**Background**

We supply machine builders, who fit our units into their own machines. They ask for a six-axis collaborative robot arm with a two-finger gripper that loads and unloads parts beside people, bolted to a cart or frame. We expect to sell 4,000 a year. We are a machining and assembly shop, and buy in our castings and mouldings.

**Goals**

- Reach 1300 mm, from the shoulder axis to the last wrist centre.
- Payload 10 kg at the tool face, on top of the gripper.
- A full turn each way on every axis but the elbow, which needs ±140°.
- Joint speeds of 120°/s at base and shoulder, 180°/s beyond.
- Repeatability ±0.1 mm.
- At standstill, a power failure lets the tool sink 40 mm at most.
- The gripper opens 140 mm, grips with 125 N, keeps its grip without power and closes fully within 2.5 s.
- The arm feels side forces of 5 N at the tool.

**Constraints**

- At most 40 kg with gripper, mounting plate and cable, so that two people can place it.
- The arm itself is IP54, with no cables outside except at the base and the tool.
- Supply: 48 V from the builder's cabinet, 350 W on average.
- Tool face to ISO 9409-1-50-4-M6, with an eight-pin M8 socket giving 24 V, 1.5 A.
- The builder's cart has four M8 threads on a 170 mm square. Some builders take the arm without its plate, on four M8 screws and two 8 mm pins on a 170 mm circle.
- ISO 10218-1 and ISO/TS 15066 apply.
- Factory cost: at most 9,000 euros with gripper, without cabinet.
- Our turning centres take parts up to 450 mm long. Connectors are crimped on bench machines, never inside an arm.

The designer's answer:

**What full stretch asks of the shoulder**

1. **Load case.** With wrist 1 turned for the longest lever, the tool face is 612.7 + 571.55 + √(119.85² + 116.55²) = 1351 mm from the shoulder axis. Payload, gripper and tool end are about 11.6 kg: 11.6 × 9.81 × 1.351 = 154 N m. I estimate the arm's own weight at another 116 N m, so the shoulder must carry about 270 N m. At the elbow the tool load has a 0.739 m lever and gives 84 N m, about 120 N m with the forearm and wrists.

2. **Three joint sizes.** One size throughout would save designs, but the large gear weighs 2.94 kg and the wrist gear 0.57 kg. Three large gears in the wrists add 7.1 kg near 1.2 m, or 84 N m at the shoulder. Two sizes lose too: at the shoulder the elbow joint's lasting 140 N m is below the tool load alone, a large joint at the elbow adds 1.6 kg in its gear, and elbow joints in the wrists add 2.2 kg in theirs. Base and shoulder therefore get 152 mm housings, the elbow 118 mm, the wrists 92 mm.

3. **Strain wave gears, 101:1.** A planetary gear with 3 arcmin of backlash moves the tool 1.1 mm at full reach. A strain wave gear has almost none, and it is hollow. The large motor gives 3.8 × 101 × 0.75 = 288 N m, so its gear sets the lasting limit of 281 N m. The elbow has 140 N m and the wrists 39 N m. Peaks are 330, 150 and 54 N m. A 20-bit encoder on each output resolves 0.008 mm at full reach.

**Limbs that the lathe can take**

4. **Tubes with collars.** A one-piece upper arm is 456 mm from clamp to clamp, and too long for our lathes. Extruded tubes, 392 and 398 mm long, fit. They measure 108 × 5 mm and 86 × 2.5 mm. At 330 N m the upper one sees 330,000 / 39,800 = 8 MPa, so stiffness sets its size. Turned collars are bonded into the ends, and dowels clock them while the glue is wet.

5. **Limbs side by side.** The forearm runs 137 mm beside the upper arm, which leaves 137 − 54 − 43 = 40 mm between the tubes, so the elbow folds to 160°.

6. **Connections.** Large and elbow joints meet on flanges with sixteen V teeth, one of them wide so that they fit only one way. Two half rings with 30° flanks and two M5 screws draw them together. A bolt circle would need screw access from inside or a wider flange. The wrists carry less, and take eight radial M3 screws through a sleeve.

**Holding the arm when power fails**

7. **Pin and star wheel.** A friction brake on each motor needs a strong magnet and more power to hold it off. Here a spring lifts a 6 mm pin into the path of a five-armed wheel, and a small solenoid holds it clear. The pin slides in a pressed-in bronze bush, because it could jam in the bare casting and let the arm fall. The motor turns at most 72° before it is caught, which is 0.71° at the joint. Shoulder, elbow and wrist 1 together let the tool face sink 0.0124 × (1351 + 739 + 167) = 28 mm by then.

8. **Slip clutch.** A rigid wheel would shock the gear, so it sits between two dry linings, pressed by a wave spring. For the large joint, 2 × 0.35 × 380 N × 19.25 mm × 101 gives about 520 N m. With the spread of friction and spring it is 400 to 735 N m: above the 330 N m peak, below the gear's momentary 841 N m.

**Wires through turning joints**

9. **Hollow joints, no slip rings.** Power, stop line and data run twisted from board to board through a tube in each motor shaft; only wrist 3's carries no stop line. Slip rings in six joints would cost more and wear. The tubes have 18 and 11 mm bores, so that links pass with their plugs already crimped. Grommets, clips, ties and the base cable's gland on both sides of each joint keep the twist off the crimps.

10. **Sealing.** Rubber bands 0.6 mm wider than their gaps close the connections; PTFE rings slide where they turn. Foam gaskets, squeezed from 2.5 to 1.7 mm, lie under the caps.

**A hand that keeps its grip**

11. **Linkage.** Sliding jaws need 70 mm of travel each, with rails well beyond the 75 mm body. Links 100 mm long swing from −1.3° to 43° and open the pads 140.9 mm. A sprung knee keeps the tips parallel and lets them fold round a part.

12. **Worm drive.** Each knuckle needs 125 N × 0.1 m = 12.5 N m. At 21.75 mm that is 575 N on the worm from each side, 1,150 N together. Thrust bearings take it, so the motor does not. The lead angle of 4.8° holds the grip without power. Closing takes 1,285° / 600°/s = 2.1 s.

13. **Force sensing.** Torque sensors in six joints would strain the cost aim. Motor current senses contact along the arm, and one three-spoke sensor at the tool reads small forces. Thin leaves at the spokes' ends let side forces bend them.

**Making at 4,000 a year**

- Housings, passive elbow: A356, gravity die cast and machined. The sand core forms the undercut room inside, which a pressure die's steel cores could not leave. Walls are 3.5 to 4 mm.
- Foot: A356, gravity die cast, turned and milled.
- Encoder mounting plates: pressure die cast A380 with 2° draft; six an arm repay the dies.
- Caps: PC-ABS, injection moulded. Bands: moulded rubber. Gaskets and finger pads: die cut.
- Tubes: extruded 6061. Collars and output flanges: turned 6061. Clamp halves: turned 7075.
- Motor shafts: turned and ground. Star wheels and pressure rings: stamped and hardened.
- Knuckles: sintered. Fingers, links and tips: milled from flat bar.
- Bought: gears, motors, bearings, brake bushes, seals, encoders, solenoids, gripper motor, worm and wheel segments, connectors.

**Assembly and service**

1. Bond the stator in the housing and press in the brake bush; fit rear bearing and seal, then gear and shaft.
2. Press on rotor hub and front bearing while the shaft's other end stands on the anvil, so that no ball carries the force.
3. Fit output flange, brake, clutch and encoder plate. Slide in the wire tube from the output side, then fit the board.
4. Clamp foot, base, shoulder, upper arm, elbow and forearm, leading each plug through the next piece.
5. Screw on wrists and tool end; plug the wires in before the caps go on.
6. Fit gaskets and caps, then coupling and gripper.

For service a cap comes off with three to six screws. With the board off and the output ring's set screw undone, the encoder plate can be unscrewed and lifts off the brake.

**Check against the brief**

- Reach: met, 1304 mm.
- Payload: not yet shown at the tool face, with an estimated 270 N m at full stretch against 281 N m lasting. With 10 kg in the fingers it is missed for long holds at full stretch: the shoulder needs about 290 N m, though moves have up to 330 N m. The controller keeps such holds 5% short of full stretch: 290 × 0.95 = 276 N m. The elbow needs about 120 + 20 = 140 N m at full stretch, all of its lasting 140. At wrist 1 the part, 0.35 m away, takes 34 N m, and gripper and wrists about 4 more, of its 39 N m. All four loads pass by under 5%, the elbow's by nothing, on estimated weights, so they must be checked once the arm is weighed, and the holds limited to suit.
- Joint range: met, ±360° and ±160° at the elbow.
- Speed: the joints are rated 120 and 180°/s, but missed at the worst place. Lifting full load at full stretch within the 9 A that the two supply wires carry, the shoulder gets at most 48 × 9 × 0.75 / 270 = 1.2 rad/s, or 69°/s, and the elbow 48 × 9 × 0.75 / 120 = 2.7 rad/s, or 155°/s. Full speed there takes 270 × 2.09 / (48 × 0.75) = 15.7 A at the shoulder, so thicker supply wires, larger plugs and a larger fuse: do you need it, or will the lower speeds do?
- Repeatability: to be tested.
- Sinking: missed as long as the clutches' slip isn't known. Until the pins catch, the tool face sinks 28 mm and the fingertips 45 × 4/5 = 36 mm at full stretch; with four arms on the star wheels it would be 35 and 45 mm. Then the clutches slip while they stop the fall, at the shoulder up to 290 / (400 − 290) = 2.6 times as far again, and at the elbow, whose clutch may slip at 170 N m, up to 140 / (170 − 140) = 4.7 times. Each drive board therefore has a capacitor that keeps its motor's windings shorted when power fails, so that the arm sinks more slowly. How far the clutches then slip has to be worked out from the windings' resistance and tested, as only 4 mm are left. Pin timing is to be tested too, as five arms leave the pin less time to rise.
- Gripper: opening met only as drawn, 200 × (sin 43° + sin 1.3°) = 140.9 mm, where a stop at 42.6° would miss it by 0.1 mm. Those 0.4° are just 0.05 mm at the knuckle's stop, about 8 mm from its pivot, so knuckle and body need tolerances that stay within this. Closing is met at 2.1 s. The 125 N needs about 2 N m from the motor, which is limited to 2.3. Grip force, and holding it under vibration, are to be tested. Friction alone barely holds 10 kg, so heavy parts need shaped pads. Two M4 threads in each fingertip take these, through holes in the flat pad; flat pads may carry only what they hold twice over in a test with oily parts.
- 5 N at the tool: about 8 microstrain estimated; to be tested.
- Mass: about 36 kg by estimate, against 40 with gripper, plate and cable; open until weighed.
- IP54: to be tested; the gripper is open. Cables: met, only the base cable and the gripper's run outside.
- Supply: 48 V met; the average draw is to be tested.
- Tool face, socket and mounting patterns: met, with four M6 on a 50 mm circle, eight pins with 24 V and 1.5 A, and M8 holes on the 170 mm square and the 170 mm circle, there with two 8 mm pin holes.
- Standards: the safety performance level is still to be assessed. Contact forces and pressures to ISO/TS 15066 must be measured, also at the fingers and in the 40 mm between the tubes, and the speeds beside people set from them. For ISO 10218-1 we must work out how a trapped person is freed without power, as the pins hold until the clutches slip.
- Shop limits: met; the longest tube is 398 mm. The plugs of base cable, tool socket and gripper cable go on after threading, but on the bench, in open subassemblies.
- Cost: not costed, so the 9,000 euros aren't shown; prices for the bought parts must come in first. Shared joint designs, castings, no slip rings and no joint torque sensors serve it.
- Weak spots: the wire loops at wrists 1 and 2 flex on a radius of about 6 to 7 mm, where 10 is usual. They need a wider path or finer-stranded wire, and then a flexing test. The large clamps need a test at the clutch's upper limit of 735 N m.

The model that follows keeps the thinner supply wires until you answer. We can't release the arm before the clutches' slip is shown to stay within its 4 mm.

design.py (build123d, millimetres) builds the pieces and their assembly, and ends with product, the parts list, where each made piece names the folder of its shop programs. Its other words: bodies: what moves as one, the first standing still; joins: how the copies of a body hold; joints: a tree, each at 0 in the pose drawn; stops: copies that meet at the end of a range; loops: pins that close a linkage; couples: gears, screws, belts and cables; followers: pushed along until they touch; springs: their two ends; order: each copy with the way it comes from, and how far; show: about six seconds of the product at work; stands: false if it is held, hung or bolted down; mounted: what a wall, door or bench holds; carries: the load of its use; yearly: how many are made in a year; spec: the ratings, loads, sizes and flows of such a product; drives: what moves each axis; tools: tool points with their payload; unit: two parts of one bought reducer or screw; harnesses: wires and cables with their ends, holds and runs, cut to length. Part 1 of 4:

FILE: design.py
import math
from collections import defaultdict, namedtuple
from functools import cache
from types import SimpleNamespace as Sizes

from build123d import *


# ---------------------------------------------------------------- axes and pose
SHOULDER_HEIGHT, UPPER_ARM, FOREARM = 180.7, 612.7, 571.55
SHOULDER_OFFSET, ELBOW_OFFSET, WRIST_OFFSET = 176, 137, 174.15
WRIST_1 = WRIST_OFFSET - SHOULDER_OFFSET + ELBOW_OFFSET
WRIST_2, WRIST_3 = 119.85, 116.55
POSE, ELBOW_FOLD = (8, 56.5, 7.5, 26, 0, -8), 160  # the elbow module turns 360 each way, but the forearm meets the upper arm beyond the fold
FINGER_POSE, FINGER_SHUT, FINGER_OPEN = 9, -1.3, 43

# ---------------------------------------------------------------- fits (on the radius) and threads; screws go in with medium thread locker
SLIP, BOND, PRESS, LEAD_IN = 0.02, 0.03, 0.02, 0.4
DOWEL_GRIP = 0.03  # on the diameter: holes that hold a dowel are reamed so much under size
JOURNAL, FIXED_SEAT, LIGHT_SEAT, FLOATING_SEAT = 0.003, -0.009, -0.0055, 0.01  # ball bearings: the middles of k5, N7, M7 and G7
PILOT_PLAY, PILOT_H, DOWEL_L = 0.01, 2, 10
FLANGE_PIN_PLAY = 0.2  # on the diameter, in the circular spline: the pilot alone centres the flange
GROOVE_PLAY = 0.1  # a retaining ring's groove is so much wider than the ring, as in DIN 471, on the side that takes no load
PITCH = {2: 0.4, 3: 0.5, 4: 0.7, 5: 0.8, 6: 1, 8: 1.25}
CLEAR = {2: 2.4, 3: 3.4, 4: 4.5, 5: 5.5, 6: 6.6, 8: 9}
HEAD = {2: 3.8, 3: 5.5, 4: 7, 5: 8.5, 6: 10, 8: 13}
SUNK_HEAD = 6.72  # ISO 10642 M3

# ---------------------------------------------------------------- the joint module; heights are above the stator deck
STAR_Z, STAR_T, STAR_ARMS, WAVE_T, WAVE_PRELOAD, PRESSURE_T = 5, 1.5, 5, 1.2, 0.2, 1
LINING_T, CLUTCH_SPRING_T, KEYWAY_D, KEYWAY_DEPTH, KEYWAY_L, KEYWAYS = 0.8, 2.2, 4, 1.4, 11.5, (90, 270)  # slip clutch, from below: spring, keyed ring, lining, star wheel, lining, keyed ring, snap ring
CLUTCH_WAVES, CLUTCH_SPRINGS = 4, {"Large": (0.55, 4.8, 380), "Elbow": (0.4, 5.1, 160), "Wrist": (0.28, 4.8, 76)}  # strip, free height, newtons as fitted
CLUTCH_Z, CLIP_Z = STAR_Z - LINING_T - PRESSURE_T - CLUTCH_SPRING_T, STAR_Z + STAR_T + LINING_T + PRESSURE_T
HUB_TOP, HUB_GRIP, HUB_POCKET = 13.5, 16, 7
READER_L, READER_W, READER_T, READER_LAP, READER_SCREWS, READ_GAP = 14, 15, 2.5, 6, (4.5, 4.5), 0.5
MOUNT_Z, MOUNT_T, BOARD_Z, BOARD_T = HUB_TOP + READ_GAP + READER_T, 2, 27, 1.6
OUTPUT_RING_Z, RING_T, RING_HUB, SET_SCREW_L, TUBE_BEARING_W = MOUNT_Z + MOUNT_T + READER_T + READ_GAP, 1.5, 4, 4, 4
LEG_R, LEG_SEAT, LOCATOR_D, LOCATOR_L, BOSS_R, NOTCH_DEPTH, DIE_DRAFT = 4, 3, 5, 5, 3, 6.5, 2
BRIDGE_INSET, HEAT_PAD, HEAT_PAD_SQUEEZE = 25.5, (9, 38, 1), 0.2  # the transistors' row, from the board's rim, and the pad under it
BOARD_TOP, CABLE_CLIP_REACH, CABLE_CLIP_T, CABLE_CLIP_H, TIE_MOUNT_H = BOARD_Z + BOARD_T, 7.7, 2, 4, 4.5
PIN_D, PIN_BUSH_D, PIN_L, PIN_HEAD_D, PIN_HEAD_T, PIN_Z, PIN_STROKE, PIN_BORE_DEPTH, PIN_POCKET = 6, 8, 20, 11, 2.5, 1.5, 3, 20, (4, 10)
SPRING_D, SPRING_WIRE, SPRING_FREE, SPRING_COILS = 3.6, 0.25, 22, 15  # 0.5 N with the pin up, 0.7 N with it down
SPRING_L = PIN_BORE_DEPTH + PIN_Z - PIN_L + PIN_POCKET[1]
SOLENOID_D, SOLENOID_L, SOLENOID_NOSE, SOLENOID_NUT, PLUNGER_D = 13, 20, 6, 4, 2.5
ARMATURE_D, ARMATURE_L, POLE_Z, SOLENOID_OHMS = 6, 11, 5, 60  # at 70 C, 48 V pushes 1.6 N across the open gap, and a fifth of it holds 5 N on the pole
END_TURN, LEAD_OUTLET, SEAL_W, PIER_R, PIER_STOCK, GEAR_PILOT = 4, 8.5, 4, 4, 1.5, 8
TUBE_FOOT, TUBE_STOP, TOOL_BUS_R = 0.8, 0.8, 1.25  # the tool's four wires are 2.7 across, and their grommet squeezes them
CAP_WALL, BEAD_W, BEAD_H, CAP_LIP, GASKET_T, GASKET_GAP = 2.2, 1.5, 2.1, 1.5, 2.5, 1.7
CAP_WELL_D, CAP_BOSS_D, CAP_FLOOR, CAP_WASHER_T = 6.6, 9.6, 2.4, 0.5
CAP_ROWS = [(0, 0), (0.03, 0.16), (0.06, 0.32), (0.1, 0.48), (0.16, 0.64), (0.27, 0.79), (0.45, 0.91), (0.7, 0.975), (1, 1)]  # share of the crown's width, share of the height
BAND_T, BAND_SINK, BAND_STRETCH, BAND_SQUEEZE, SLIDE_T = 1.5, 0.5, 0.9, 0.3, 0.8
GEAR_RATIO, FLANGE_PINS = 101, (0, 180)

# clamped connection: z = 0 in the middle of the clamp, lips and tooth flanks at 30 degrees
CLAMP_GAP, CLAMP_W, CLAMP_SPLIT, CLAMP_SEAT = 14, 11, 3, 6.5
LIP_HALF, LIP_DEPTH, FLANK = 2.25, 3.5, math.tan(math.radians(30))
HOLLOW_FACE, TOOTH_FACE = 0.75, 0.95
TEETH, TOOTH_H, TOOTH_TIP, KEY_TOOTH_TIP, TOOTH_RING, HOLLOW_DEPTH = 16, 2.2, 1.5, 3.5, 5, 2.3
# screwed wrist connection: a sleeve over a spigot
SLEEVE_GAP, SLEEVE_L, SLEEVE_SCREW_Z, SPIGOT_R = 10, 9, 4.5, 40
SLEEVE_SCREWS = range(0, 360, 45)  # all countersunk


def joint_size(**given):
    """One size of joint: z along its axis toward the cap, x out of the side port."""
    j = Sizes(**given)
    j.inner, j.band_r, j.lip_r = j.r - j.wall, j.r - BAND_SINK - BAND_T, j.r - 13
    j.port_r, j.port_bore = j.r - 0.5, j.r - 21 if j.clamped else SPIGOT_R - 2
    j.output = -j.skirt - (SLIDE_T + CLAMP_GAP / 2 if j.clamped else SLEEVE_GAP)
    j.face = j.output + (TOOTH_FACE if j.clamped else 0)
    j.shoulder = j.spline + j.gear_l
    j.rear, j.front = j.shoulder + SEAL_W + j.retainer_t, j.spline - j.bearing_w
    j.boss, j.front_seal = j.rear + j.bearing_w + j.boss_lip, j.front - WAVE_T - j.front_seal_w
    j.nose = j.front_seal - TUBE_STOP - j.tube_bond
    j.pin_r, j.plate_r = j.stator_r + PIN_HEAD_D / 2, j.inner - 1
    j.star_r, j.star_bore, j.ring_r = j.pin_r - PIN_D / 2 - 0.3, j.shaft_r + 4, j.shaft_r + 9.5
    j.hub_bore, j.hub_seat, j.hub_stop = j.shaft_r - 0.5, j.star_bore - 0.08, j.deck - j.stack + HUB_POCKET
    j.post_top, j.boss_r = j.deck + j.post, j.plate_r - NOTCH_DEPTH - 4.5
    j.gear_grip = j.gear_l - j.spline_t - 1
    return j


ARM_SHAFT = dict(kit="Arm", clamped=True, shaft_r=12.5, shaft_bore=10.5, bearing="6805", bearing_r=18.5, bearing_w=7, land_r=15, boss_wall=4, boss_lip=1.5,
                 retainer_t=0.8, retainer_w=2, retainer_groove=0.5, front_seal_r=16, front_seal_w=4, nose_r=19, tube_bond=5, lining_r=22,
                 tube_r=10, tube_bore=9, tube_bearing="6704", tube_bearing_r=13.5, star_root=26, groove_r=15.65, clip_t=1.5, set_at=240, port_bus_r=2.6)
LARGE = joint_size(name="Large", r=76, wall=4, skirt=82 - SLIDE_T, port=80, blend=6, top=86, rim=52.5, slant=18, crown=11, post_r=67, posts=(30, 90, 150, 210, 270, 330), post=58,
                   gear=32, spline=-74, gear_l=44, gear_r=71, pitch_r=40.6, spline_r=55, spline_t=14, roller=4, bolt=5, bolts=12, gear_bolt_r=66, gear_bolt_l=40, flange_bolt_r=50, flange_bolt_l=30, flange_grip=8,
                   web=5, floor=-11, deck=20, stator_r=50, bore_r=32, magnet_r=27, stack=30, brake_at=120, leads_at=180, readers_at=240,
                   leg_r=57.5, legs=(30, 210, 150, 330), bosses=(0, 70, 136, 224, 290), guard=15, grommet_r=7.5, bundle_r=2.6, **ARM_SHAFT)
ELBOW = joint_size(name="Elbow", r=59, wall=3.5, skirt=62 - SLIDE_T, port=63, blend=3, top=68, rim=37.5, slant=21, crown=13, post_r=50, posts=(45, 135, 225, 315), post=48,
                   gear=25, spline=-55, gear_l=37, gear_r=55, pitch_r=31.5, spline_r=42.5, spline_t=10, roller=3, bolt=4, bolts=12, gear_bolt_r=51, gear_bolt_l=35, flange_bolt_r=36.5, flange_bolt_l=25, flange_grip=8,
                   web=4, floor=-2, deck=12, stator_r=42.5, bore_r=31, magnet_r=27, stack=17, brake_at=90, leads_at=180, readers_at=270,
                   leg_r=49.8, legs=(67, 203, 293), bosses=(0, 116, 251), guard=30, grommet_r=6.5, bundle_r=2, **ARM_SHAFT)
WRIST = joint_size(name="Wrist", r=46, wall=3.5, skirt=58, port=WRIST_2 - 58 - SLEEVE_GAP, blend=6, top=56, rim=31.5, slant=19, crown=15, post_r=37, posts=(48, 180, 312), post=48,
                   gear=17, spline=-57, gear_l=32.5, gear_r=40, pitch_r=21.6, spline_r=31, spline_t=7, roller=2, bolt=3, bolts=8, gear_bolt_r=37, gear_bolt_l=30, flange_bolt_r=27, flange_bolt_l=20, flange_grip=7,
                   web=4, floor=-12, deck=-1, stator_r=30, bore_r=18.5, magnet_r=14, stack=12, brake_at=135, leads_at=225, readers_at=270,
                   leg_r=37, legs=(75, 203, 290), bosses=(0, 92, 163, 299), guard=35, grommet_r=6.5, bundle_r=2,
                   kit="Wrist", clamped=False, shaft_r=8.5, shaft_bore=7, bearing="6803", bearing_r=13, bearing_w=5, land_r=10, boss_wall=3.5, boss_lip=1,
                   retainer_t=0.6, retainer_w=1.5, retainer_groove=0.35, front_seal_r=11.5, front_seal_w=3, nose_r=9.5, tube_bond=3.5, lining_r=16,
                   tube_r=6.35, tube_bore=5.5, tube_bearing="R1212", tube_bearing_r=9.525, star_root=18, groove_r=11.95, clip_t=1.2, set_at=20, port_bus_r=2)
LONG_PORT = WRIST_1 + WRIST.output  # wrist 2 has the longer neck
JOINTS = [LARGE, LARGE, ELBOW, WRIST, WRIST, WRIST]

# ---------------------------------------------------------------- plate, foot, tubes
PLATE_W, PLATE_T, PLATE_HOLES = 200, 15, 170
FOOT_R, FOOT_RIM, FOOT_BORE, FOOT_CEILING = 95, 16, 71, 68
FOOT_H = SHOULDER_HEIGHT + LARGE.output
FOOT_BOLT_R, FOOT_BOLTS, FOOT_PINS, FOOT_POCKET_R, FOOT_SEAT = 85, (45, 135, 225, 315), (90, 270), 8.5, 13  # two pin holes for a hole and a slot
GLAND_Z, GLAND_SEAT, BASE_CABLE_D, EARTH_AT = 34, 86, 10, (45, 45)
ELBOW_LEG = ELBOW_OFFSET + ELBOW.output
ELBOW_BEND = ELBOW_LEG - CLAMP_GAP / 2
TUBE_BORED, GLUE_GAP, TUBE_PIN_D, TUBE_PIN_Z, TUBE_PINS = 0.5, 0.1, 5, 12, (0, 180)  # each plug is bonded in a bored end, and clocked by two flush dowels
UPPER = Sizes(r=54, wall=5, plug=36, start=LARGE.port + CLAMP_GAP / 2, end=UPPER_ARM - ELBOW.port - CLAMP_GAP / 2, flares=(40, 24))
FORE = Sizes(r=43, wall=2.5, plug=30, start=ELBOW_LEG, end=FOREARM - WRIST.port, flares=(36, 18))

# ---------------------------------------------------------------- tool end, in the frame of wrist 3; face to ISO 9409-1-50-4-M6
TOOL_FACE, TOOL_RIM_R, TOOL_RIM_H, TOOL_RECESS_R, TOOL_RECESS, TOOL_BOLT_R = -WRIST_3, 31.5, 6.5, 15.75, 6.2, 25
TOOL_BOLTS, TOOL_PIN, TOOL_SINK = (45, 135, 225, 315), 180, 6.8
TOOL_BORE, SOCKET_Z, SOCKET_FLAT, SOCKET_FLAT_W, PLUG_TAIL = 38.5, -78, 43, 13, (20, 0, 12.2)
SENSOR_Z, SENSOR_T, SENSOR_HUB, SENSOR_BORE, SPOKE_W, SPOKES, FOIL_T = -99, 8, 16, 4, 5, (0, 120, 240), 0.3
LEAF_X, LEAF_T, LEAF_L, LEAF_SLOT = 27, 1.5, 22, 3  # each spoke ends on a thin leaf, so that side forces bend the other two: about 8 microstrain at 5 N
SENSOR_BOLT_R, SENSOR_HUB_BOLT_R, SENSOR_BOLTS, SENSOR_PINS, SENSOR_PIN_L = 35, 11.5, range(30, 360, 60), (60, 300), 12
TOOL_POST_R, TOOL_POSTS, SHORT_POST, TOOL_BOARD_R, TOOL_TIE_X, TOOL_SEAL_Z = 33.5, (60, 180, 300), 6, 37.5, -20, -106

# ---------------------------------------------------------------- gripper: z out of the tool face, fingers open along x
GRIP_R, COUPLING_T, COUPLING_BORE, GRIP_CABLE_D, GRIP_CABLE_AT = 37.5, 11, 17, 4, 90
GRIP_BOLT_R, GRIP_BOLTS, GRIP_BOLT_SEAT, GRIP_CLOCK = 32, (70, 110, 250, 290), 30, 90
GRIP_ROOM_R, GRIP_CEILING, GRIP_FLOOR, GRIP_TOP, GRIP_W = 27.5, 44, 47, 84, 27
LIGHT_AT, LIGHT_Z, LIGHT_D = 120, 23, 3
PALM_L, PALM_T, PALM_SCREWS, PALM_LUG = 56, 4, (38, 18), (2.5, 10)
MODULE, WHEEL_TEETH, SEGMENT_TEETH, WORM_R, WORM_L, BACKLASH = 1.5, 29, (5, 4), 9, 18, 0.16  # one start, so the second segment's teeth lie half a pitch on
WHEEL_R, WORM_LEAD, WORM_FLANK = MODULE * WHEEL_TEETH / 2, math.pi * MODULE, math.tan(math.radians(20))
OUTER_PIVOT, INNER_PIVOT, LINK_L, PIVOT_TIGHT = (WORM_R + WHEEL_R, 66), (13, 72.5), 100, 5 - DOWEL_GRIP
BUSH_BORE, BUSH_D, BUSH_L = 5.05, 6, 5
KNUCKLE_T, KNUCKLE_L, KNUCKLE_W, KNUCKLE_HUB, KNUCKLE_ANGLE, SIDE_PLAY = 10, 32, 11, 6.2, -56, 0.2
LAP_PIN_R, LAP_W, GEAR_POCKET_L = 11, 10, 66
LAP_EYE_R, LAP_SLIP, LAP_TIGHT = 6, 5.02, 4.98  # the segment's pin is pressed into the bronze only; it slips into the sintered eye with retaining compound
TAIL_L, TAIL_W, TAIL_FLOOR, KNEE_TRAVEL = 15, 5, -3.5, 27.6  # the knuckle's tail lies on the floor of the finger's slot until the fingers fold round a part
ARBOR_X, KNEE_WIRE, KNEE_COIL_R, KNEE_COILS, KNEE_LEGS, KNEE_LEG_ANGLE, KNEE_PRELOAD = 34, 1.4, 3.7, 6, (23, 12), 15.5, 55
FINGER_W, FINGER_FORK, FINGER_TONGUE, LINK_W, LINK_R, LINK_FORKS = 26, 9, 15, 39, 5, (25, 16)
PAD_X, PAD_T, PAD_L, PAD_W, PAD_SCREW, TIP_L, TIP_SLOT = -28.5, 1.5, 64, 25, 16, 78, -13  # shaped pads go on two M4 screws, so far from the pad's middle
WORM_HUB_R, WORM_KEY, THRUST_T, THRUST_PLAY, INLET_POCKET = 7, (2, 12, 1.2), 5, 0.15, (20.5, 5.5)  # key to DIN 6885
GRIP_MOTOR_R, GRIP_MOTOR_L, GRIP_MOTOR_BOLTS, GRIP_POST, GRIP_POST_R, GRIP_POSTS = 13, 49, 8.5, 15, 22, (25, 205)


# ================================================================ outlines and holes
def polar(r, angle):
    return r * math.cos(math.radians(angle)), r * math.sin(math.radians(angle))


def turned(points, angle):
    c, s = polar(1, angle)
    return [(p[0] * c - p[1] * s, p[0] * s + p[1] * c, *p[2:]) for p in points]


def corners(points):
    """Corners (x, y) or (x, y, radius) of a closed outline, each as (start, middle, end, centre); a negative radius is a chamfer."""
    out = []
    for before, here, after in zip(points[-1:] + points[:-1], points, points[1:] + points[:1]):
        p, r = Vector(here[:2]), here[2] if len(here) > 2 else 0
        a, b = (Vector(before[:2]) - p).normalized(), (Vector(after[:2]) - p).normalized()
        if r > 0:
            half, way = math.acos(a.dot(b)) / 2, (a + b).normalized()
            centre = p + way * (r / math.sin(half))
            out.append((p + a * (r / math.tan(half)), centre - way * r, p + b * (r / math.tan(half)), centre))
        else:
            out.append((p - a * r, None, p - b * r, None))
    return out


def outline(points, plane=Plane.XY):
    ends, edges = corners(points), []
    for (start, middle, end, _), following in zip(ends, ends[1:] + ends[:1]):
        if (end - start).length > 1e-6:
            edges.append(Edge.make_line(start, end) if middle is None else Edge.make_three_point_arc(start, middle, end))
        if (following[0] - end).length > 1e-6:
            edges.append(Edge.make_line(end, following[0]))
    face = Face(Wire(edges))
    return plane * (face if face.normal_at().Z > 0 else -face)


def section(points):
    """Half a section (r, z), to revolve about z."""
    return outline(points, Plane.XZ)


def port_section(points):
    """Half a section (r, x), to revolve about x."""
    return outline(points, Plane((0, 0, 0), x_dir=(0, 0, -1), z_dir=(0, -1, 0)))


def ring(r0, r1, z0, z1):
    return [(r0, z0), (r1, z0), (r1, z1), (r0, z1)]


Bore = namedtuple("Bore", "at along d depth tap pitch thread seat seat_depth sink ream", defaults=[0] * 7)
UP, DOWN = (0, 0, 1), (0, 0, -1)


def tapped(at, along, size, thread, pitch=None):
    pitch = pitch or PITCH[size]
    return Bore(at, along, round(size - pitch, 2), thread + 3 * pitch, size, pitch, thread)


def counterbored(at, along, size, depth, seat_depth):
    return Bore(at, along, CLEAR[size], depth, seat=HEAD[size] + 0.5, seat_depth=seat_depth)


def drilled(bores):
    """The room that these holes take: drill with its point, thread, counterbore and countersink."""
    solids = []
    for b in bores:
        r = b.d / 2
        wide, deep = (b.tap / 2, b.thread) if b.tap else (b.seat / 2, b.seat_depth)
        shelf, top = ([(r, deep), (wide, deep)], wide) if wide else ([], r)
        mouth = shelf + ([(top, b.sink / 2 - top), (b.sink / 2 + 0.5, -0.5)] if b.sink else [(top, -0.5)])
        solids.append(Plane(b.at, z_dir=b.along) * Solid.revolve(section([(0, -0.5), (0, b.depth + (0 if b.ream else 0.3 * b.d)), (r, b.depth), *mouth]), 360, Axis.Z))
    return solids


def bolt_angles(j):
    return [(k + 0.5) * 360 / j.bolts for k in range(j.bolts)]


def radial(r, z, angle, plane=Plane.XY):
    """The mouth and way of a hole that points at the plane's axis."""
    mouth = plane.from_local_coords((*polar(r, angle), z))
    return tuple(mouth), tuple((plane.from_local_coords((0, 0, z)) - mouth).normalized())


def sleeve_holes(z, plane=Plane.XY):
    return [Bore(*radial(WRIST.band_r, z, a, plane), CLEAR[3], 5, sink=SUNK_HEAD + 0.3) for a in SLEEVE_SCREWS]


def spigot_holes(z):
    return [tapped(*radial(SPIGOT_R, z, a), 3, 7.5) for a in SLEEVE_SCREWS]


# ================================================================ clamped connection
def lip(j, middle, way):
    """From the flange's rim over its sloping back and neck to the body, which lies on the side `way`."""
    neck = j.lip_r - LIP_DEPTH
    return [(j.lip_r, middle + way * LIP_HALF), (neck, middle + way * (LIP_HALF + LIP_DEPTH * FLANK)), (neck, middle + way * CLAMP_GAP / 2)]


def toothed_end(j, middle):
    """The ring that the teeth are milled from, looking down, and the lip behind it."""
    face = middle + TOOTH_FACE
    return [(j.lip_r - TOOTH_RING, face), (j.lip_r - TOOTH_RING, face - TOOTH_H), (j.lip_r, face - TOOTH_H), *lip(j, middle, 1)]


def hollowed_end(j, middle):
    """Neck, lip and rim of the flange that takes the teeth, looking up."""
    return [*lip(j, middle, -1)[::-1], (j.lip_r, middle + HOLLOW_FACE)]


def tooth_tips():
    """Angle and tip width of each tooth; the wide one clocks the connection."""
    return [(k * 360 / TEETH, TOOTH_TIP if k else KEY_TOOTH_TIP) for k in range(TEETH)]


def tooth_prisms(j, place, deeper=0.0):
    """V prisms in the place of the teeth; `deeper` gives the hollows their root clearance."""
    tip_z, prisms = TOOTH_FACE - TOOTH_H - deeper, []
    for angle, tip in tooth_tips():
        half, rise = tip / 2 - deeper / FLANK, TOOTH_H + deeper + 0.3
        vee = [(-half, tip_z), (half, tip_z), (half + rise / FLANK, tip_z + rise), (-half - rise / FLANK, tip_z + rise)]
        prisms.append(place * Rot(0, 0, angle) * Solid.extrude(outline(vee, Plane.YZ.offset(j.port_bore - 2)), (j.lip_r - j.port_bore + 3, 0, 0)))
    return prisms


def hollows(j, place):
    return tooth_prisms(j, place, HOLLOW_DEPTH - HOLLOW_FACE + TOOTH_FACE - TOOTH_H)


def tooth_gaps(j, middle):
    face = middle + TOOTH_FACE
    blank = Solid.revolve(section(ring(j.lip_r - TOOTH_RING - 0.5, j.lip_r + 0.5, face - TOOTH_H - 0.1, face)), 360, Axis.Z)
    return blank.cut(*tooth_prisms(j, Pos(0, 0, middle), 0.2))


def clamp_profile(j):
    bore, root, half = j.lip_r - LIP_DEPTH + 0.5, j.lip_r + 0.4, CLAMP_W / 2
    mouth, floor = LIP_HALF + (j.lip_r - bore) * FLANK, LIP_HALF - (root - j.lip_r) * FLANK
    return [(bore, -half), (j.band_r, -half, -LEAD_IN), (j.band_r, half, -LEAD_IN), (bore, half), (bore, mouth), (root, floor), (root, -floor), (bore, -mouth)]


def clamp_screw_r(j):
    return j.lip_r + 5.5


def clamp_holes(j):
    x = clamp_screw_r(j)
    return [Bore((x, CLAMP_SEAT, 0), (0, -1, 0), CLEAR[5], CLAMP_SEAT - 1), tapped((-x, CLAMP_SPLIT / 2, 0), (0, 1, 0), 5, 9.5)]


def make_clamp_half(j):
    with BuildPart() as half:
        revolve(section(clamp_profile(j)), Axis.Z)
        split(bisect_by=Plane.ZX.offset(CLAMP_SPLIT / 2))
        with BuildSketch(Plane.ZX.offset(CLAMP_SEAT)):
            SlotCenterPoint((0, clamp_screw_r(j) + 5), (0, clamp_screw_r(j)), HEAD[5] + 0.5)
        extrude(amount=j.r, mode=Mode.SUBTRACT)
        add(drilled(clamp_holes(j)), mode=Mode.SUBTRACT)
    return half.part


def band_profile(j):
    """Wider than its gap, so that it seals against both shoulders."""
    width = (CLAMP_GAP if j.clamped else SLEEVE_GAP - SLIDE_T) + 2 * BAND_SQUEEZE
    bore, outer = j.band_r - BAND_STRETCH, j.band_r + BAND_T
    return [(bore, 0), (outer, 0, 0.5), (outer, width, 0.5), (bore, width)]


def make_band(j):
    """Its bore is under size; it is stretched over the limb before the next joint goes on, and rolled onto the connection last."""
    with BuildPart() as band:
        revolve(section(band_profile(j)), Axis.Z)
    return band.part


def slide_ring_profile(j):
    outer, bore, z = j.r - 0.3, j.inner - 1.5, -j.skirt
    return [(bore, z - SLIDE_T), (outer, z - SLIDE_T), (outer, z), (j.inner + 0.04, z), (j.inner + 0.04, z + 2.5, -LEAD_IN), (bore, z + 2.5)]


def make_slide_ring(j):
    with BuildPart() as slide:
        revolve(section(slide_ring_profile(j)), Axis.Z)
    return slide.part


# ================================================================ housing and cap
def rim_plane(j, lift=0.0):
    return Plane(Pos(0, 0, j.rim) * Rot(0, -j.slant, 0)).offset(lift)


def port_end(j, port):
    """The machined end of the side port (r, x), from the body's shoulder to its bore."""
    if j.clamped:
        return [*hollowed_end(j, port + CLAMP_GAP / 2), (j.port_bore - 1, port + CLAMP_GAP / 2 + HOLLOW_FACE)]
    return [(j.band_r, port), (j.band_r, port + SLEEVE_L), (SPIGOT_R, port + SLEEVE_L, -LEAD_IN), (SPIGOT_R, port), (j.port_bore - 1, port)]


def housing_skin(j, port, stock=0.0):
    """The blended T, cut off at the skirt, the port's shoulder and the slanted rim."""
    with BuildPart() as skin:
        Cylinder(j.r, 4 * j.r, rotation=(0, 0, 180))
        revolve(port_section(ring(0, j.port_r, 0, 2 * j.r)), Axis.X)
        fillet([e for e in skin.edges() if e.geom_type not in (GeomType.CIRCLE, GeomType.LINE)], j.blend)
        split(bisect_by=rim_plane(j, stock), keep=Keep.BOTTOM)
        split(bisect_by=Plane.XY.offset(-j.skirt - stock))
        split(bisect_by=Plane.YZ.offset(port + stock), keep=Keep.BOTTOM)
    return skin.part


def housing_room(j, port):
    """The cored room round the motor and in the port, with bearing boss, stator sleeve, piers and ribs left standing."""
    sleeve, ledge, boss, web = j.stator_r + 4, j.stator_r - 1.2, j.bearing_r + j.boss_wall, j.shoulder + j.web
    with BuildPart() as side:
        back = [(j.inner - 0.5, port - 6, 2), (j.port_bore, port - 6, 2)]
        revolve(port_section([(0, j.r / 2), (j.inner - 0.5, j.r / 2), *back, (j.port_bore, port + 20), (0, port + 20)]), Axis.X)
        revolve(section([(0, -j.skirt), (j.r - 0.3, -j.skirt), (j.r - 0.3, j.floor), (j.inner - 4, j.floor), (j.inner - 4, j.top), (0, j.top)]), Axis.Z, mode=Mode.SUBTRACT)
        extrude(outline(ring(0, j.r + 0.5, -0.5 * j.r, 0.5 * j.r), Plane.XY.offset(j.floor)), -j.skirt, mode=Mode.SUBTRACT)
    with BuildPart() as room:
        revolve(section([(0, j.boss), (boss, j.boss, 1), (boss, web, 3), (ledge, web, 3), (ledge, j.deck - 0.5), (sleeve, j.deck - 0.5, 1), (sleeve, j.floor, 3), (j.inner, j.floor, 3), (j.inner, j.top + 20), (0, j.top + 20)]), Axis.Z)
        add(side.part)
        with BuildSketch(Plane.XY.offset(j.deck + PIER_STOCK)):
            add(pier_faces(j))
        extrude(amount=j.floor - j.deck - PIER_STOCK - 1, mode=Mode.SUBTRACT)
    return room.part


def pier_faces(j):
    """Ribs from the stator sleeve to the wall: they carry the cap's posts and the mounting plate's legs, and guide the brake pin."""
    rib = lambda half: [(j.stator_r + 0.8, -half), (j.inner + 1, -half, 1), (j.inner + 1, half, 1), (j.stator_r + 0.8, half)]
    return [outline(turned(rib(PIER_R), a)) for a in sorted({*j.posts, *j.legs})] + [outline(turned(rib(PIN_D / 2 + 3.5), j.brake_at))]


def gear_seat(j):
    """Bored from the output side: skirt, gear pilot, shoulder, seal seat (which the bearing slips through), retaining ring groove, bearing seat and its lip."""
    z, seal, seat, groove, top = j.shoulder, j.bearing_r + SLIP, j.bearing_r + FIXED_SEAT, j.bearing_r + j.retainer_groove, j.rear + j.bearing_w
    return [(j.inner + LEAD_IN, -j.skirt), (j.inner, LEAD_IN - j.skirt), (j.inner, z - GEAR_PILOT - 2.5), (j.gear_r, z - GEAR_PILOT), (j.gear_r, z), (seal, z, -LEAD_IN), (seal, z + SEAL_W),
            (groove, z + SEAL_W), (groove, j.rear + GROOVE_PLAY), (seal, j.rear + GROOVE_PLAY), (seat, j.rear + LEAD_IN), (seat, top), (j.bearing_r - 1.3, top), (j.bearing_r - 1.3, j.boss + 1)]


def stator_seat(j):
    """Bored from the cap side: the piers' tops, which set the encoder gaps and the gasket's squeeze, and the stator's seat."""
    return [(j.inner - 1.2, j.deck + PIER_STOCK + 0.5), (j.inner - 1.2, j.deck), (j.stator_r, j.deck), (j.stator_r, j.deck - j.stack)]


def locator_holes(j, z, along, fit):
    """Two legs of the mounting plate stand on dowel sleeves."""
    return [Bore((*polar(j.leg_r, a), z), along, LOCATOR_D + fit, LOCATOR_L / 2 + 0.6, ream=1) for a in j.legs[:2]]


def housing_holes(j, port):
    return Sizes(gear=[tapped((*polar(j.gear_bolt_r, a), j.shoulder), UP, j.bolt, j.gear_bolt_l - j.gear_grip + 1.5) for a in bolt_angles(j)],
                 deck=[*(tapped((*polar(j.post_r, a), j.deck), DOWN, 3, 7.5) for a in j.posts), *(tapped((*polar(j.leg_r, a), j.deck), DOWN, 3, 10.5) for a in j.legs),
                       *locator_holes(j, j.deck, DOWN, -DOWEL_GRIP), Bore((*polar(j.pin_r, j.brake_at), j.deck), DOWN, PIN_BUSH_D, PIN_BORE_DEPTH, ream=1)],
                 sleeve=[] if j.clamped else sleeve_holes(port + SLEEVE_SCREW_Z, Plane.YZ))


def make_housing(j, port=None):
    port = port or j.port
    end = port_end(j, port)
    with BuildPart() as housing:
        add(housing_skin(j, port))
        revolve(port_section([(end[-1][0], port - 1), (end[0][0], port - 1), *end[1:]]), Axis.X)
        add(housing_room(j, port), mode=Mode.SUBTRACT)
        revolve(section([(0, -j.skirt), *gear_seat(j), (0, j.boss + 1)]), Axis.Z, mode=Mode.SUBTRACT)
        revolve(section([(0, j.deck + PIER_STOCK + 0.5), *stator_seat(j), (0, j.deck - j.stack)]), Axis.Z, mode=Mode.SUBTRACT)
        add(drilled(sum(vars(housing_holes(j, port)).values(), [])), mode=Mode.SUBTRACT)
        if j.clamped:
            add(hollows(j, Rot(0, 90, 0) * Pos(0, 0, port + CLAMP_GAP / 2)), mode=Mode.SUBTRACT)
    return housing.part


def cap_ring(j, r, z, share=1.0):
    """A ring that is round seen along the axis, and leans by a share of the rim's slant."""
    lean = math.atan(share * math.tan(math.radians(j.slant)))
    return Wire([Edge.make_ellipse(r / math.cos(lean), r, Plane(Pos(0, 0, z) * Rot(0, -math.degrees(lean), 0)))])


def cap_seat(j):
    return j.rim + GASKET_GAP / math.cos(math.radians(j.slant))


def cap_dome(j, r, foot, top, crown):
    return Solid.make_loft([cap_ring(j, r - crown * inset, foot + (top - foot) * rise, 1 - rise) for inset, rise in CAP_ROWS])


def cap_outside(j):
    seat = cap_seat(j)
    with BuildPart() as cap:
        add(Solid.make_loft([cap_ring(j, j.r + BEAD_W - inset, seat + rise) for inset, rise in ((0, -CAP_LIP), (0.1, BEAD_H - 0.8), (0.8, BEAD_H))], ruled=True))
        add(cap_dome(j, j.r, seat + BEAD_H, j.top, j.crown))
        with Locations(*[(*polar(j.post_r, a), j.post_top + CAP_FLOOR) for a in j.posts]):
            Cone(CAP_WELL_D / 2, CAP_WELL_D / 2 + 0.3, 10, align=(Align.CENTER, Align.CENTER, Align.MIN), mode=Mode.SUBTRACT)
    return cap.part


def cap_inside(j):
    with BuildPart() as room:
        add(cap_dome(j, j.r - CAP_WALL, cap_seat(j) - 0.5, j.top - CAP_WALL, j.crown - 1.5))
        add(Solid.make_loft([cap_ring(j, j.r + 0.35, cap_seat(j) - CAP_LIP - 0.5), cap_ring(j, j.r + 0.25, cap_seat(j))], ruled=True))
        with Locations(*[(*polar(j.post_r, a), j.post_top) for a in j.posts]):
            Cone(CAP_BOSS_D / 2, CAP_BOSS_D / 2 + 0.3, 10, align=(Align.CENTER, Align.CENTER, Align.MIN), mode=Mode.SUBTRACT)
            Cylinder(CLEAR[3] / 2, CAP_FLOOR, align=(Align.CENTER, Align.CENTER, Align.MIN))
    return room.part


def make_cap(j):
    with BuildPart() as cap:
        add(cap_outside(j))
        add(cap_inside(j), mode=Mode.SUBTRACT)
    return cap.part


def gasket_axes(j):
    """Half axes of the gasket's outside and inside."""
    return [(r / math.cos(math.radians(j.slant)), r) for r in (j.r + 0.2, j.r - 3.5)]


def make_cap_gasket(j):
    outer, inner = gasket_axes(j)
    with BuildPart() as gasket:
        with BuildSketch():
            Ellipse(*outer)
            Ellipse(*inner, mode=Mode.SUBTRACT)
        extrude(amount=GASKET_T)
    return gasket.part


# ================================================================ inside a joint
def output_flange_profile(j):
    """Its recess centres it on the circular spline. The front bearing floats in it, over the shaft's front seal; the wire tube's foot is bonded in its nose."""
    floor, seat, pilot, top = j.front - WAVE_T, j.bearing_r + FLOATING_SEAT, j.spline_r + PILOT_PLAY, j.spline + PILOT_H
    throat, foot = j.tube_r + 0.25, j.tube_r + TUBE_FOOT + BOND
    if j.clamped:
        neck, collar = j.lip_r - LIP_DEPTH, j.spline_r + 3
        rim = [*toothed_end(j, j.output)[:-1], *([(neck, j.spline - 5), (collar, j.spline - 5)] if collar > neck else []), (max(neck, collar), top, -LEAD_IN)]
    else:
        rim = [(SPIGOT_R - SLIP, j.face, -0.6), (SPIGOT_R - SLIP, top, -LEAD_IN)]
    return [(foot, j.nose, -LEAD_IN), (j.nose_r, j.nose, -LEAD_IN), (j.nose_r, j.face), *rim, (pilot, top, -LEAD_IN), (pilot, j.spline), (seat, j.spline, -LEAD_IN), (seat, floor),
            (j.front_seal_r, floor, -0.3), (j.front_seal_r, j.front_seal), (throat, j.front_seal), (throat, j.nose + j.tube_bond), (foot, j.nose + j.tube_bond)]


def flange_pin_holes(j, along, fit):
    """The screws carry the torque from the circular spline into the flange by friction; two dowels clock it, and stop it if it slips."""
    return [Bore((*polar(j.flange_bolt_r, a), j.spline), along, j.bolt + fit, DOWEL_L / 2 + 0.6, ream=1) for a in FLANGE_PINS]


def output_flange_holes(j):
    thick = j.spline - j.face
    return [counterbored((*polar(j.flange_bolt_r, a), j.face), UP, j.bolt, thick + 0.5, thick - j.flange_grip) for a in bolt_angles(j)]


def make_output_flange(j):
    with BuildPart() as flange:
        revolve(section(output_flange_profile(j)), Axis.Z)
        add(drilled(output_flange_holes(j) + flange_pin_holes(j, DOWN, -DOWEL_GRIP)), mode=Mode.SUBTRACT)
        add(tooth_gaps(j, j.output) if j.clamped else drilled(spigot_holes(j.face + SLEEVE_SCREW_Z)), mode=Mode.SUBTRACT)
    return flange.part


def motor_shaft_profile(j):
    """Front seal land, front journal, wave generator seat and collar, rear seal land, rear journal, retaining ring groove, hub seat."""
    r, cam, low, top = j.shaft_r + JOURNAL, j.spline + j.spline_t, j.front_seal + 0.8, j.deck + HUB_TOP
    land, cam_seat, seat, groove, groove_z = j.shaft_r - SLIP, j.shaft_r + 1.25 + PRESS, j.hub_bore + PRESS, j.shaft_r - j.retainer_groove, j.rear + j.bearing_w
    return [(j.shaft_bore, low), (land - 0.5, low), (land, low + 1), (land, j.front), (r, j.front), (r, j.spline), (cam_seat, j.spline, -0.3), (cam_seat, cam),
            (j.land_r + 1, cam), (j.land_r + 1, cam + 2), (j.land_r, cam + 2), (j.land_r, j.rear - 1.8), (j.shaft_r + 1, j.rear), (r, j.rear),
            (r, groove_z - GROOVE_PLAY), (groove, groove_z - GROOVE_PLAY), (groove, groove_z + j.retainer_t), (r, groove_z + j.retainer_t), (r, j.hub_stop), (seat, j.hub_stop), (seat, top, -0.3), (j.shaft_bore, top)]


def make_motor_shaft(j):
    with BuildPart() as shaft:
        revolve(section(motor_shaft_profile(j)), Axis.Z)
    return shaft.part


def rotor_hub_profile(j):
    """Magnet seat, spring collar, clutch seat, snap ring groove, encoder ring seat. The bore slides on the shaft before the magnets reach the stator, and grips at its top."""
    low, z, seat, groove = j.deck - j.stack, j.deck, j.hub_seat, j.deck + CLIP_Z
    top, guide = z + HUB_TOP, j.hub_bore + PRESS + SLIP
    return [(j.magnet_r - 3, low), (j.magnet_r - BOND, low, -LEAD_IN), (j.magnet_r - BOND, z), (j.magnet_r + 2, z), (j.magnet_r + 2, z + CLUTCH_Z), (seat, z + CLUTCH_Z), (seat, groove - GROOVE_PLAY),
            (j.groove_r, groove - GROOVE_PLAY), (j.groove_r, groove + j.clip_t), (seat, groove + j.clip_t), (seat, top, -0.2),
            (j.hub_bore, top), (j.hub_bore, top - HUB_GRIP), (guide, top - HUB_GRIP - 1), (guide, j.hub_stop, -0.2), (j.magnet_r - 3, j.hub_stop)]


def keyway_centres(j):
    return [polar(j.hub_seat - KEYWAY_DEPTH + KEYWAY_D / 2, a) for a in KEYWAYS]


def make_rotor_hub(j):
    with BuildPart() as hub:
        revolve(section(rotor_hub_profile(j)), Axis.Z)
        with BuildSketch(Plane.XY.offset(j.deck + HUB_TOP)):
            with Locations(*keyway_centres(j)):
                Circle(KEYWAY_D / 2)
        extrude(amount=-KEYWAY_L, mode=Mode.SUBTRACT)
    return hub.part


def pressure_ring_bore(j):
    """Two lugs slide in the hub's keyways, so that only the linings rub."""
    with BuildSketch() as bore:
        Circle(j.star_bore)
        with Locations(*keyway_centres(j)):
            Circle(KEYWAY_D / 2 - 0.1, mode=Mode.SUBTRACT)
    return bore.sketch


def make_pressure_ring(j):
    with BuildPart() as plate:
        with BuildSketch():
            Circle(j.lining_r)
            add(pressure_ring_bore(j), mode=Mode.SUBTRACT)
        extrude(amount=PRESSURE_T)
    return plate.part


def star_outline(j):
    tip = j.star_r
    arm = [(tip - 4, -6, 1), (tip - 3.2, -1.8, 0.8), (tip, -1.4, 0.8), (tip, 1.4, 0.8), (tip - 3.2, 1.8, 0.8), (tip - 4, 6, 1), (*polar(j.star_root, 180 / STAR_ARMS), tip / 2.5)]
    return [p for k in range(STAR_ARMS) for p in turned(arm, k * 360 / STAR_ARMS)]


def make_star_wheel(j):
    with BuildPart() as star:
        extrude(outline(star_outline(j)), STAR_T)
        Hole(j.star_bore)
    return star.part


def brake_pin_profile():
    """Hollow at the foot, for its spring."""
    shank, bore, seat = PIN_D / 2 - 0.04, PIN_POCKET[0] / 2, PIN_POCKET[1] - PIN_L
    return [(0, seat), (bore, seat), (bore, -PIN_L), (shank, -PIN_L, -0.3), (shank, 0, 0.6), (PIN_HEAD_D / 2, 0), (PIN_HEAD_D / 2, PIN_HEAD_T, -0.3), (0, PIN_HEAD_T)]


def make_brake_pin():
    with BuildPart() as pin:
        revolve(section(brake_pin_profile()), Axis.Z)
    return pin.part


def make_ring(r0, r1, height):
    with BuildPart() as tube:
        with BuildSketch():
            Circle(r1)
            Circle(r0, mode=Mode.SUBTRACT)
        extrude(amount=height)
    return tube.part


def make_brake_spring():
    return make_ring(SPRING_D / 2 - SPRING_WIRE, SPRING_D / 2, SPRING_L)


def wire_tube_profile(j):
    """Its foot stops in the flange's nose; the rest is a slip fit in the bearing, which only its top passes."""
    foot, r, top = j.tube_r + TUBE_FOOT, j.tube_r - SLIP, j.deck + OUTPUT_RING_Z + RING_HUB - j.nose
    return [(j.tube_bore, 0), (foot, 0), (foot, j.tube_bond, -0.2), (r, j.tube_bond), (r, top, -0.3), (j.tube_bore, top)]


def make_wire_tube(j):
    with BuildPart() as tube:
        revolve(section(wire_tube_profile(j)), Axis.Z)
    return tube.part


def notched_disc(r, notches):
    """A disc with round-cornered notches (angle, width, depth)."""
    with BuildSketch() as disc:
        Circle(r)
        for angle, width, depth in notches:
            with PolarLocations(r, 1, angle):
                RectangleRounded(2 * depth, width, 3, mode=Mode.SUBTRACT)
        if notches:
            fillet([v for v in disc.vertices() if abs(math.hypot(v.X, v.Y) - r) < 1e-4], 1.5)
    return disc.sketch


def rim_notches(j):
    """For the bus, the motor's and the encoders' leads, and the cap's posts, which touch neither plate nor board."""
    return [(0, 20, NOTCH_DEPTH), (j.leads_at, 12, 7), (j.readers_at, 14, 9), *((a, 7, j.plate_r - j.post_r + 3.5) for a in j.posts)]


def reader_screws(j):
    return turned([(j.ring_r + READER_SCREWS[0], side * READER_SCREWS[1]) for side in (-1, 1)], j.readers_at)


def mounting_plate_holes(j):
    return [*(Bore((*polar(j.leg_r, a), -MOUNT_Z), UP, CLEAR[3], MOUNT_Z) for a in j.legs), *locator_holes(j, -MOUNT_Z, UP, PILOT_PLAY),
            *(tapped((*polar(j.boss_r, a), BOARD_Z - MOUNT_Z), DOWN, 3, 5.5) for a in j.bosses), *(Bore((*p, MOUNT_T), DOWN, CLEAR[2], 3) for p in reader_screws(j)),
            tapped((*polar(j.pin_r, j.brake_at), MOUNT_T), DOWN, SOLENOID_NOSE, 3.5, 0.5)]


def cast_boss(r, root, tip):
    """A round boss with draft and a fillet at its root; r at its tip."""
    foot, sunk = r + abs(tip - root) * math.tan(math.radians(DIE_DRAFT)), root - math.copysign(0.5, tip - root)
    return Solid.revolve(section([(0, sunk), (foot + 1.2, sunk), (foot + 1.2, root), (foot, root, 1), (r, tip), (0, tip)]), 360, Axis.Z)


def heat_pedestal(j, inset, low):
    """The hollow ridge that takes the transistors' heat from the pad; with an inset, the room inside it."""
    top, draft = BOARD_Z - MOUNT_Z - HEAT_PAD[2] + HEAT_PAD_SQUEEZE - inset, DIE_DRAFT * (2 if inset else 1.5)
    with BuildPart() as ridge:
        with BuildSketch(Plane.XY.offset(top)):
            with PolarLocations(j.plate_r - BRIDGE_INSET, 1, j.leads_at):
                RectangleRounded(HEAT_PAD[0] + 1 - 2 * inset, HEAT_PAD[1] + 2 - 2 * inset, 3 - inset)
        extrude(amount=low - top, taper=-draft)
    return ridge.part


def mounting_plate_body(j, stock=0.0):
    """Disc, legs, board bosses, bearing boss, and an apron that keeps the bus off the star wheel; `stock` stays on the legs' feet."""
    disc = notched_disc(j.plate_r, rim_notches(j))
    with BuildPart() as plate:
        extrude(disc, MOUNT_T)
        with Locations(*[polar(j.leg_r, a) for a in j.legs]):
            add(cast_boss(LEG_R, 0, -MOUNT_Z - stock))
        with Locations(*[polar(j.boss_r, a) for a in j.bosses]):
            add(cast_boss(BOSS_R, MOUNT_T, BOARD_Z - MOUNT_Z))
        extrude(disc, BOARD_Z, both=True, mode=Mode.INTERSECT)
        boss = j.tube_bearing_r + 2
        revolve(section([(0, -1.5), (boss, -1.5), (boss + 0.3, 0, 0.8), (boss + 2, 0), (boss + 2, MOUNT_T), (boss + 0.3, MOUNT_T, 0.8), (boss, TUBE_BEARING_W), (0, TUBE_BEARING_W)]), Axis.Z)
        with BuildSketch():
            SlotArc(Edge.make_circle(j.star_r + 1.4, start_angle=-j.guard, end_angle=j.guard), 2.5)
        extrude(amount=STAR_Z - 2 - MOUNT_Z, taper=DIE_DRAFT)
        if j.clamped:
            add(heat_pedestal(j, 0, 0))
    return plate.part


def tube_bearing_seat(j, stock=0.0):
    """From the lip to the lead-in; with stock it tapers, as cast."""
    seat, lip = j.tube_bearing_r + LIGHT_SEAT - stock, j.tube_bearing_r - 1
    return [(lip - stock, -1.5), (lip - stock / 2, 0), (seat - stock / 2, 0), (seat + stock / 2, TUBE_BEARING_W - LEAD_IN), (seat + LEAD_IN, TUBE_BEARING_W)]


def mounting_plate_cores(j, stock=0.0):
    """What the die's upper half hollows out: the bearing's seat with its lip, and the seats of the legs' screws."""
    bore, head = [(0, -1.5), *tube_bearing_seat(j, stock), (0, TUBE_BEARING_W)], HEAD[3] / 2 + 0.25
    well = [(0, MOUNT_T - LEG_SEAT), (head, MOUNT_T - LEG_SEAT), (head + 0.3, MOUNT_T), (head + 0.4, MOUNT_T + 1), (0, MOUNT_T + 1)]
    return [Solid.revolve(section(bore), 360, Axis.Z), *(Pos(polar(j.leg_r, a)) * Solid.revolve(section(well), 360, Axis.Z) for a in j.legs)]


def make_mounting_plate(j):
    with BuildPart() as plate:
        add(mounting_plate_body(j))
        add(mounting_plate_cores(j), mode=Mode.SUBTRACT)
        if j.clamped:
            add(heat_pedestal(j, MOUNT_T, 0), mode=Mode.SUBTRACT)
        add(drilled(mounting_plate_holes(j)), mode=Mode.SUBTRACT)
    return plate.part

def board_blank(r, notches, bore, post_r, posts):
    with BuildPart() as board:
        extrude(notched_disc(r, notches), BOARD_T)
        if bore:
            Hole(bore)
        with Locations(*[polar(post_r, a) for a in posts]):
            Hole(1.6)
    return board.part


def make_drive_board(j):
    solenoid = (j.brake_at, SOLENOID_D + 2, j.plate_r - j.pin_r + SOLENOID_D / 2 + 1)
    return board_blank(j.plate_r, [*rim_notches(j), solenoid], j.grommet_r, j.boss_r, j.bosses)


# ================================================================ plate, foot, elbow, tubes
def plate_outline():
    return [(*p, 3) for p in ring(-PLATE_W / 2, PLATE_W / 2, -PLATE_W / 2, PLATE_W / 2)]


def plate_holes():
    x = y = PLATE_HOLES / 2
    return [*(tapped((*polar(FOOT_BOLT_R, a), PLATE_T), DOWN, 8, PLATE_T + 2.5) for a in FOOT_BOLTS), *(Bore((*polar(FOOT_BOLT_R, a), PLATE_T), DOWN, 8 - DOWEL_GRIP, 10.5, ream=1) for a in FOOT_PINS),
            *(counterbored((*p, PLATE_T), DOWN, 8, PLATE_T + 0.5, 8.5) for p in ring(-x, x, -y, y))]


def make_base_plate():
    with BuildPart() as plate:
        extrude(outline(plate_outline()), PLATE_T)
        add(drilled(plate_holes()), mode=Mode.SUBTRACT)
    return plate.part


def foot_profile():
    shoulder = FOOT_H - CLAMP_GAP / 2
    return [(FOOT_BORE, 0, -1), (FOOT_R, 0, -0.6), (FOOT_R, FOOT_RIM, 10), (LARGE.r, shoulder - 8, 30), (LARGE.r, shoulder, -LEAD_IN), *hollowed_end(LARGE, FOOT_H),
            (LARGE.port_bore, FOOT_H + HOLLOW_FACE), (LARGE.port_bore, FOOT_CEILING, -1), (FOOT_BORE, FOOT_CEILING, 2)]


def foot_pocket():
    """The scoop over each bolt: round behind the head, opening outward."""
    apex, half = FOOT_BOLT_R - FOOT_POCKET_R / math.sin(math.radians(35)), 35
    reach = FOOT_R + 12 - apex
    return [(apex, 0, FOOT_POCKET_R), *((apex + reach, side * reach * math.tan(math.radians(half))) for side in (-1, 1))]


def foot_holes():
    return Sizes(under=[*(Bore((*polar(FOOT_BOLT_R, a), 0), UP, 8.5, FOOT_SEAT + 0.5) for a in FOOT_BOLTS), *(Bore((*polar(FOOT_BOLT_R, a), 0), UP, 8.05, 9, ream=1) for a in FOOT_PINS)],
                 earth=[tapped((*EARTH_AT, FOOT_CEILING), UP, 4, 8)], gland=[tapped((GLAND_SEAT, 0, GLAND_Z), (-1, 0, 0), 16, 19, 1.5)])


def make_foot():
    with BuildPart() as foot:
        revolve(section(foot_profile()), Axis.Z)
        add(hollows(LARGE, Pos(0, 0, FOOT_H)), mode=Mode.SUBTRACT)
        extrude([outline(turned(foot_pocket(), a), Plane.XY.offset(FOOT_SEAT)) for a in FOOT_BOLTS], FOOT_H, mode=Mode.SUBTRACT)
        with BuildSketch(Plane.YZ.offset(GLAND_SEAT)):
            with Locations((0, GLAND_Z)):
                Circle(12.5)
        extrude(amount=20, mode=Mode.SUBTRACT)
        add(drilled(sum(vars(foot_holes()).values(), [])), mode=Mode.SUBTRACT)
    return foot.part


def bend(r, leg):
    """A quarter bend of radius r between two equal ends, along z and x; leg: the end's (r, z) from the bend outward."""
    with BuildPart() as knee:
        with BuildSketch(Plane.XY.offset(ELBOW_BEND)):
            Circle(r)
        revolve(axis=Axis((ELBOW_BEND, 0, ELBOW_BEND), (0, -1, 0)), revolution_arc=90)
        end = [(0, ELBOW_BEND), *leg, (0, leg[-1][1])]
        revolve(section(end), Axis.Z)
        revolve(port_section(end), Axis.X)
    return knee.part


def elbow_room(past=1):
    flange = [(ELBOW.port_bore, ELBOW_BEND - 5.5, 2), (ELBOW.r, ELBOW_BEND - 5.5), (ELBOW.r, ELBOW_BEND + 1), (ELBOW.port_bore, ELBOW_BEND + 1)]
    with BuildPart() as room:
        add(bend(ELBOW.inner - 1, [(ELBOW.port_bore, ELBOW_BEND), (ELBOW.port_bore, ELBOW_LEG + past)]))
        revolve(section(flange), Axis.Z, mode=Mode.SUBTRACT)
        revolve(port_section(flange), Axis.X, mode=Mode.SUBTRACT)
    return room.part


def make_passive_elbow():
    with BuildPart() as elbow:
        add(bend(ELBOW.port_r, hollowed_end(ELBOW, ELBOW_LEG)))
        add(elbow_room(), mode=Mode.SUBTRACT)
        for leg in (Location(), Rot(0, 90, 0)):
            add(hollows(ELBOW, leg * Pos(0, 0, ELBOW_LEG)), mode=Mode.SUBTRACT)
    return elbow.part


def plug_end(tube, flare):
    plug = tube.r - tube.wall + TUBE_BORED - GLUE_GAP
    return [(tube.r, flare), (plug, flare), (plug, flare + tube.plug, -0.8), (tube.r - tube.wall - 3, flare + tube.plug, -LEAD_IN)]


def tube_pin_holes(r, z, fit):
    return [Bore(*radial(r, z, a), TUBE_PIN_D + fit, 7, ream=1) for a in TUBE_PINS]


def plug_holes(tube, flare):
    return tube_pin_holes(plug_end(tube, flare)[1][0], flare + TUBE_PIN_Z, -DOWEL_GRIP)


def collar_profile(j, tube, flare):
    """A toothed flange that flares down to the tube, and a plug inside the tube."""
    body, drop, bore = CLAMP_GAP / 2, j.port_r - tube.r, plug_end(tube, flare)[-1][0]
    outside = [(j.port_r, body, -LEAD_IN), (j.port_r, body + 4, 3), (tube.r, body + 4 + 0.8 * drop + 2, min(drop + 4, 18))]
    return [(j.port_bore, TOOTH_FACE), *toothed_end(j, 0), *outside, *plug_end(tube, flare), (bore, body + 5 + abs(bore - j.port_bore)), (j.port_bore, body + 5)]


def make_collar(j, tube, flare):
    with BuildPart() as collar:
        revolve(section(collar_profile(j, tube, flare)), Axis.Z)
        add(tooth_gaps(j, 0), mode=Mode.SUBTRACT)
        add(drilled(plug_holes(tube, flare)), mode=Mode.SUBTRACT)
    return collar.part


def wrist_collar_profile():
    end = plug_end(FORE, FORE.flares[1])
    return [(29, 0, -1), (SPIGOT_R - SLIP, 0, -0.6), (SPIGOT_R - SLIP, SLEEVE_L + 0.2), (WRIST.port_r, SLEEVE_L + 0.2), (WRIST.port_r, SLEEVE_L + 2), (FORE.r, SLEEVE_L + 6, 6), *end, (end[-1][0], 16), (29, 9)]


def make_wrist_collar():
    with BuildPart() as collar:
        revolve(section(wrist_collar_profile()), Axis.Z)
        add(drilled(spigot_holes(SLEEVE_SCREW_Z) + plug_holes(FORE, FORE.flares[1])), mode=Mode.SUBTRACT)
    return collar.part


def tube_length(tube):
    return tube.end - tube.start - sum(tube.flares)


def tube_profile(tube):
    bore, length = tube.r - tube.wall, tube_length(tube)
    end = [(bore, tube.plug + 2), (bore + TUBE_BORED, tube.plug + 1), (bore + TUBE_BORED, 0), (tube.r, 0)]
    return end + [(r, length - z) for r, z in end[::-1]]


def tube_holes(tube):
    return [hole for z in (TUBE_PIN_Z, tube_length(tube) - TUBE_PIN_Z) for hole in tube_pin_holes(tube.r, z, PILOT_PLAY)]


def make_tube(tube):
    return make_round(tube_profile(tube), tube_holes(tube))


# ================================================================ tool end
def tool_housing_profile():
    z, front = WRIST.output, TOOL_FACE + TOOL_RIM_H
    return [(TOOL_RIM_R + 0.2, front, -0.6), (WRIST.port_r, front, -2), (WRIST.port_r, z, -0.6), (WRIST.band_r, z), (WRIST.band_r, z + SLEEVE_L), (SPIGOT_R, z + SLEEVE_L, -LEAD_IN), (SPIGOT_R, z),
            (TOOL_BORE, z), (TOOL_BORE, SENSOR_Z), (TOOL_RIM_R + 0.2, SENSOR_Z, -LEAD_IN)]


def tool_housing_holes():
    return Sizes(sensor=[tapped((*polar(SENSOR_BOLT_R, a), SENSOR_Z), DOWN, 3, 7) for a in SENSOR_BOLTS], socket=[tapped((SOCKET_FLAT, 0, SOCKET_Z), (-1, 0, 0), 8, 7, 0.5)],
                 sleeve=sleeve_holes(WRIST.output + SLEEVE_SCREW_Z))


def make_tool_housing():
    with BuildPart() as housing:
        revolve(section(tool_housing_profile()), Axis.Z)
        with Locations((SOCKET_FLAT, 0, SOCKET_Z)):
            Box(10, 60, SOCKET_FLAT_W, align=(Align.MIN, Align.CENTER, Align.CENTER), mode=Mode.SUBTRACT)
        add(drilled(sum(vars(tool_housing_holes()).values(), [])), mode=Mode.SUBTRACT)
    return housing.part


def flexure_profile():
    return [(SENSOR_BORE, 0), (TOOL_BORE - 0.05, 0, -0.6), (TOOL_BORE - 0.05, SENSOR_T, -LEAD_IN), (SENSOR_BORE, SENSOR_T)]


def flexure_window():
    """Between the first spoke and the second."""
    side = [(SENSOR_HUB, 9.5, 5), (SENSOR_HUB, SPOKE_W / 2, 2.8), (LEAF_X, SPOKE_W / 2, 2.8), (LEAF_X, 15.5, 6)]
    return side + turned([(x, -y, r) for x, y, r in side[::-1]], SPOKES[1])


def flexure_holes():
    return [*(Bore((*polar(r, a), SENSOR_T), DOWN, CLEAR[size], SENSOR_T + 0.5) for r, size in ((SENSOR_BOLT_R, 3), (SENSOR_HUB_BOLT_R, 4)) for a in SENSOR_BOLTS),
            *(tapped((*polar(TOOL_POST_R, a), SENSOR_T), DOWN, 3, SENSOR_T + 1) for a in TOOL_POSTS),
            *(Bore((*polar(SENSOR_HUB_BOLT_R, a), SENSOR_T), DOWN, 4.02, SENSOR_T + 1.5, ream=1) for a in SENSOR_PINS)]


def make_sensor_flexure():
    with BuildPart() as flexure:
        revolve(section(flexure_profile()), Axis.Z)
        extrude([outline(turned(flexure_window(), a)) for a in SPOKES], SENSOR_T, mode=Mode.SUBTRACT)
        with BuildSketch():
            with PolarLocations(LEAF_X + LEAF_T + LEAF_SLOT / 2, len(SPOKES)):
                SlotOverall(LEAF_L, LEAF_SLOT, rotation=90)
        extrude(amount=SENSOR_T, mode=Mode.SUBTRACT)
        add(drilled(flexure_holes()), mode=Mode.SUBTRACT)
    return flexure.part
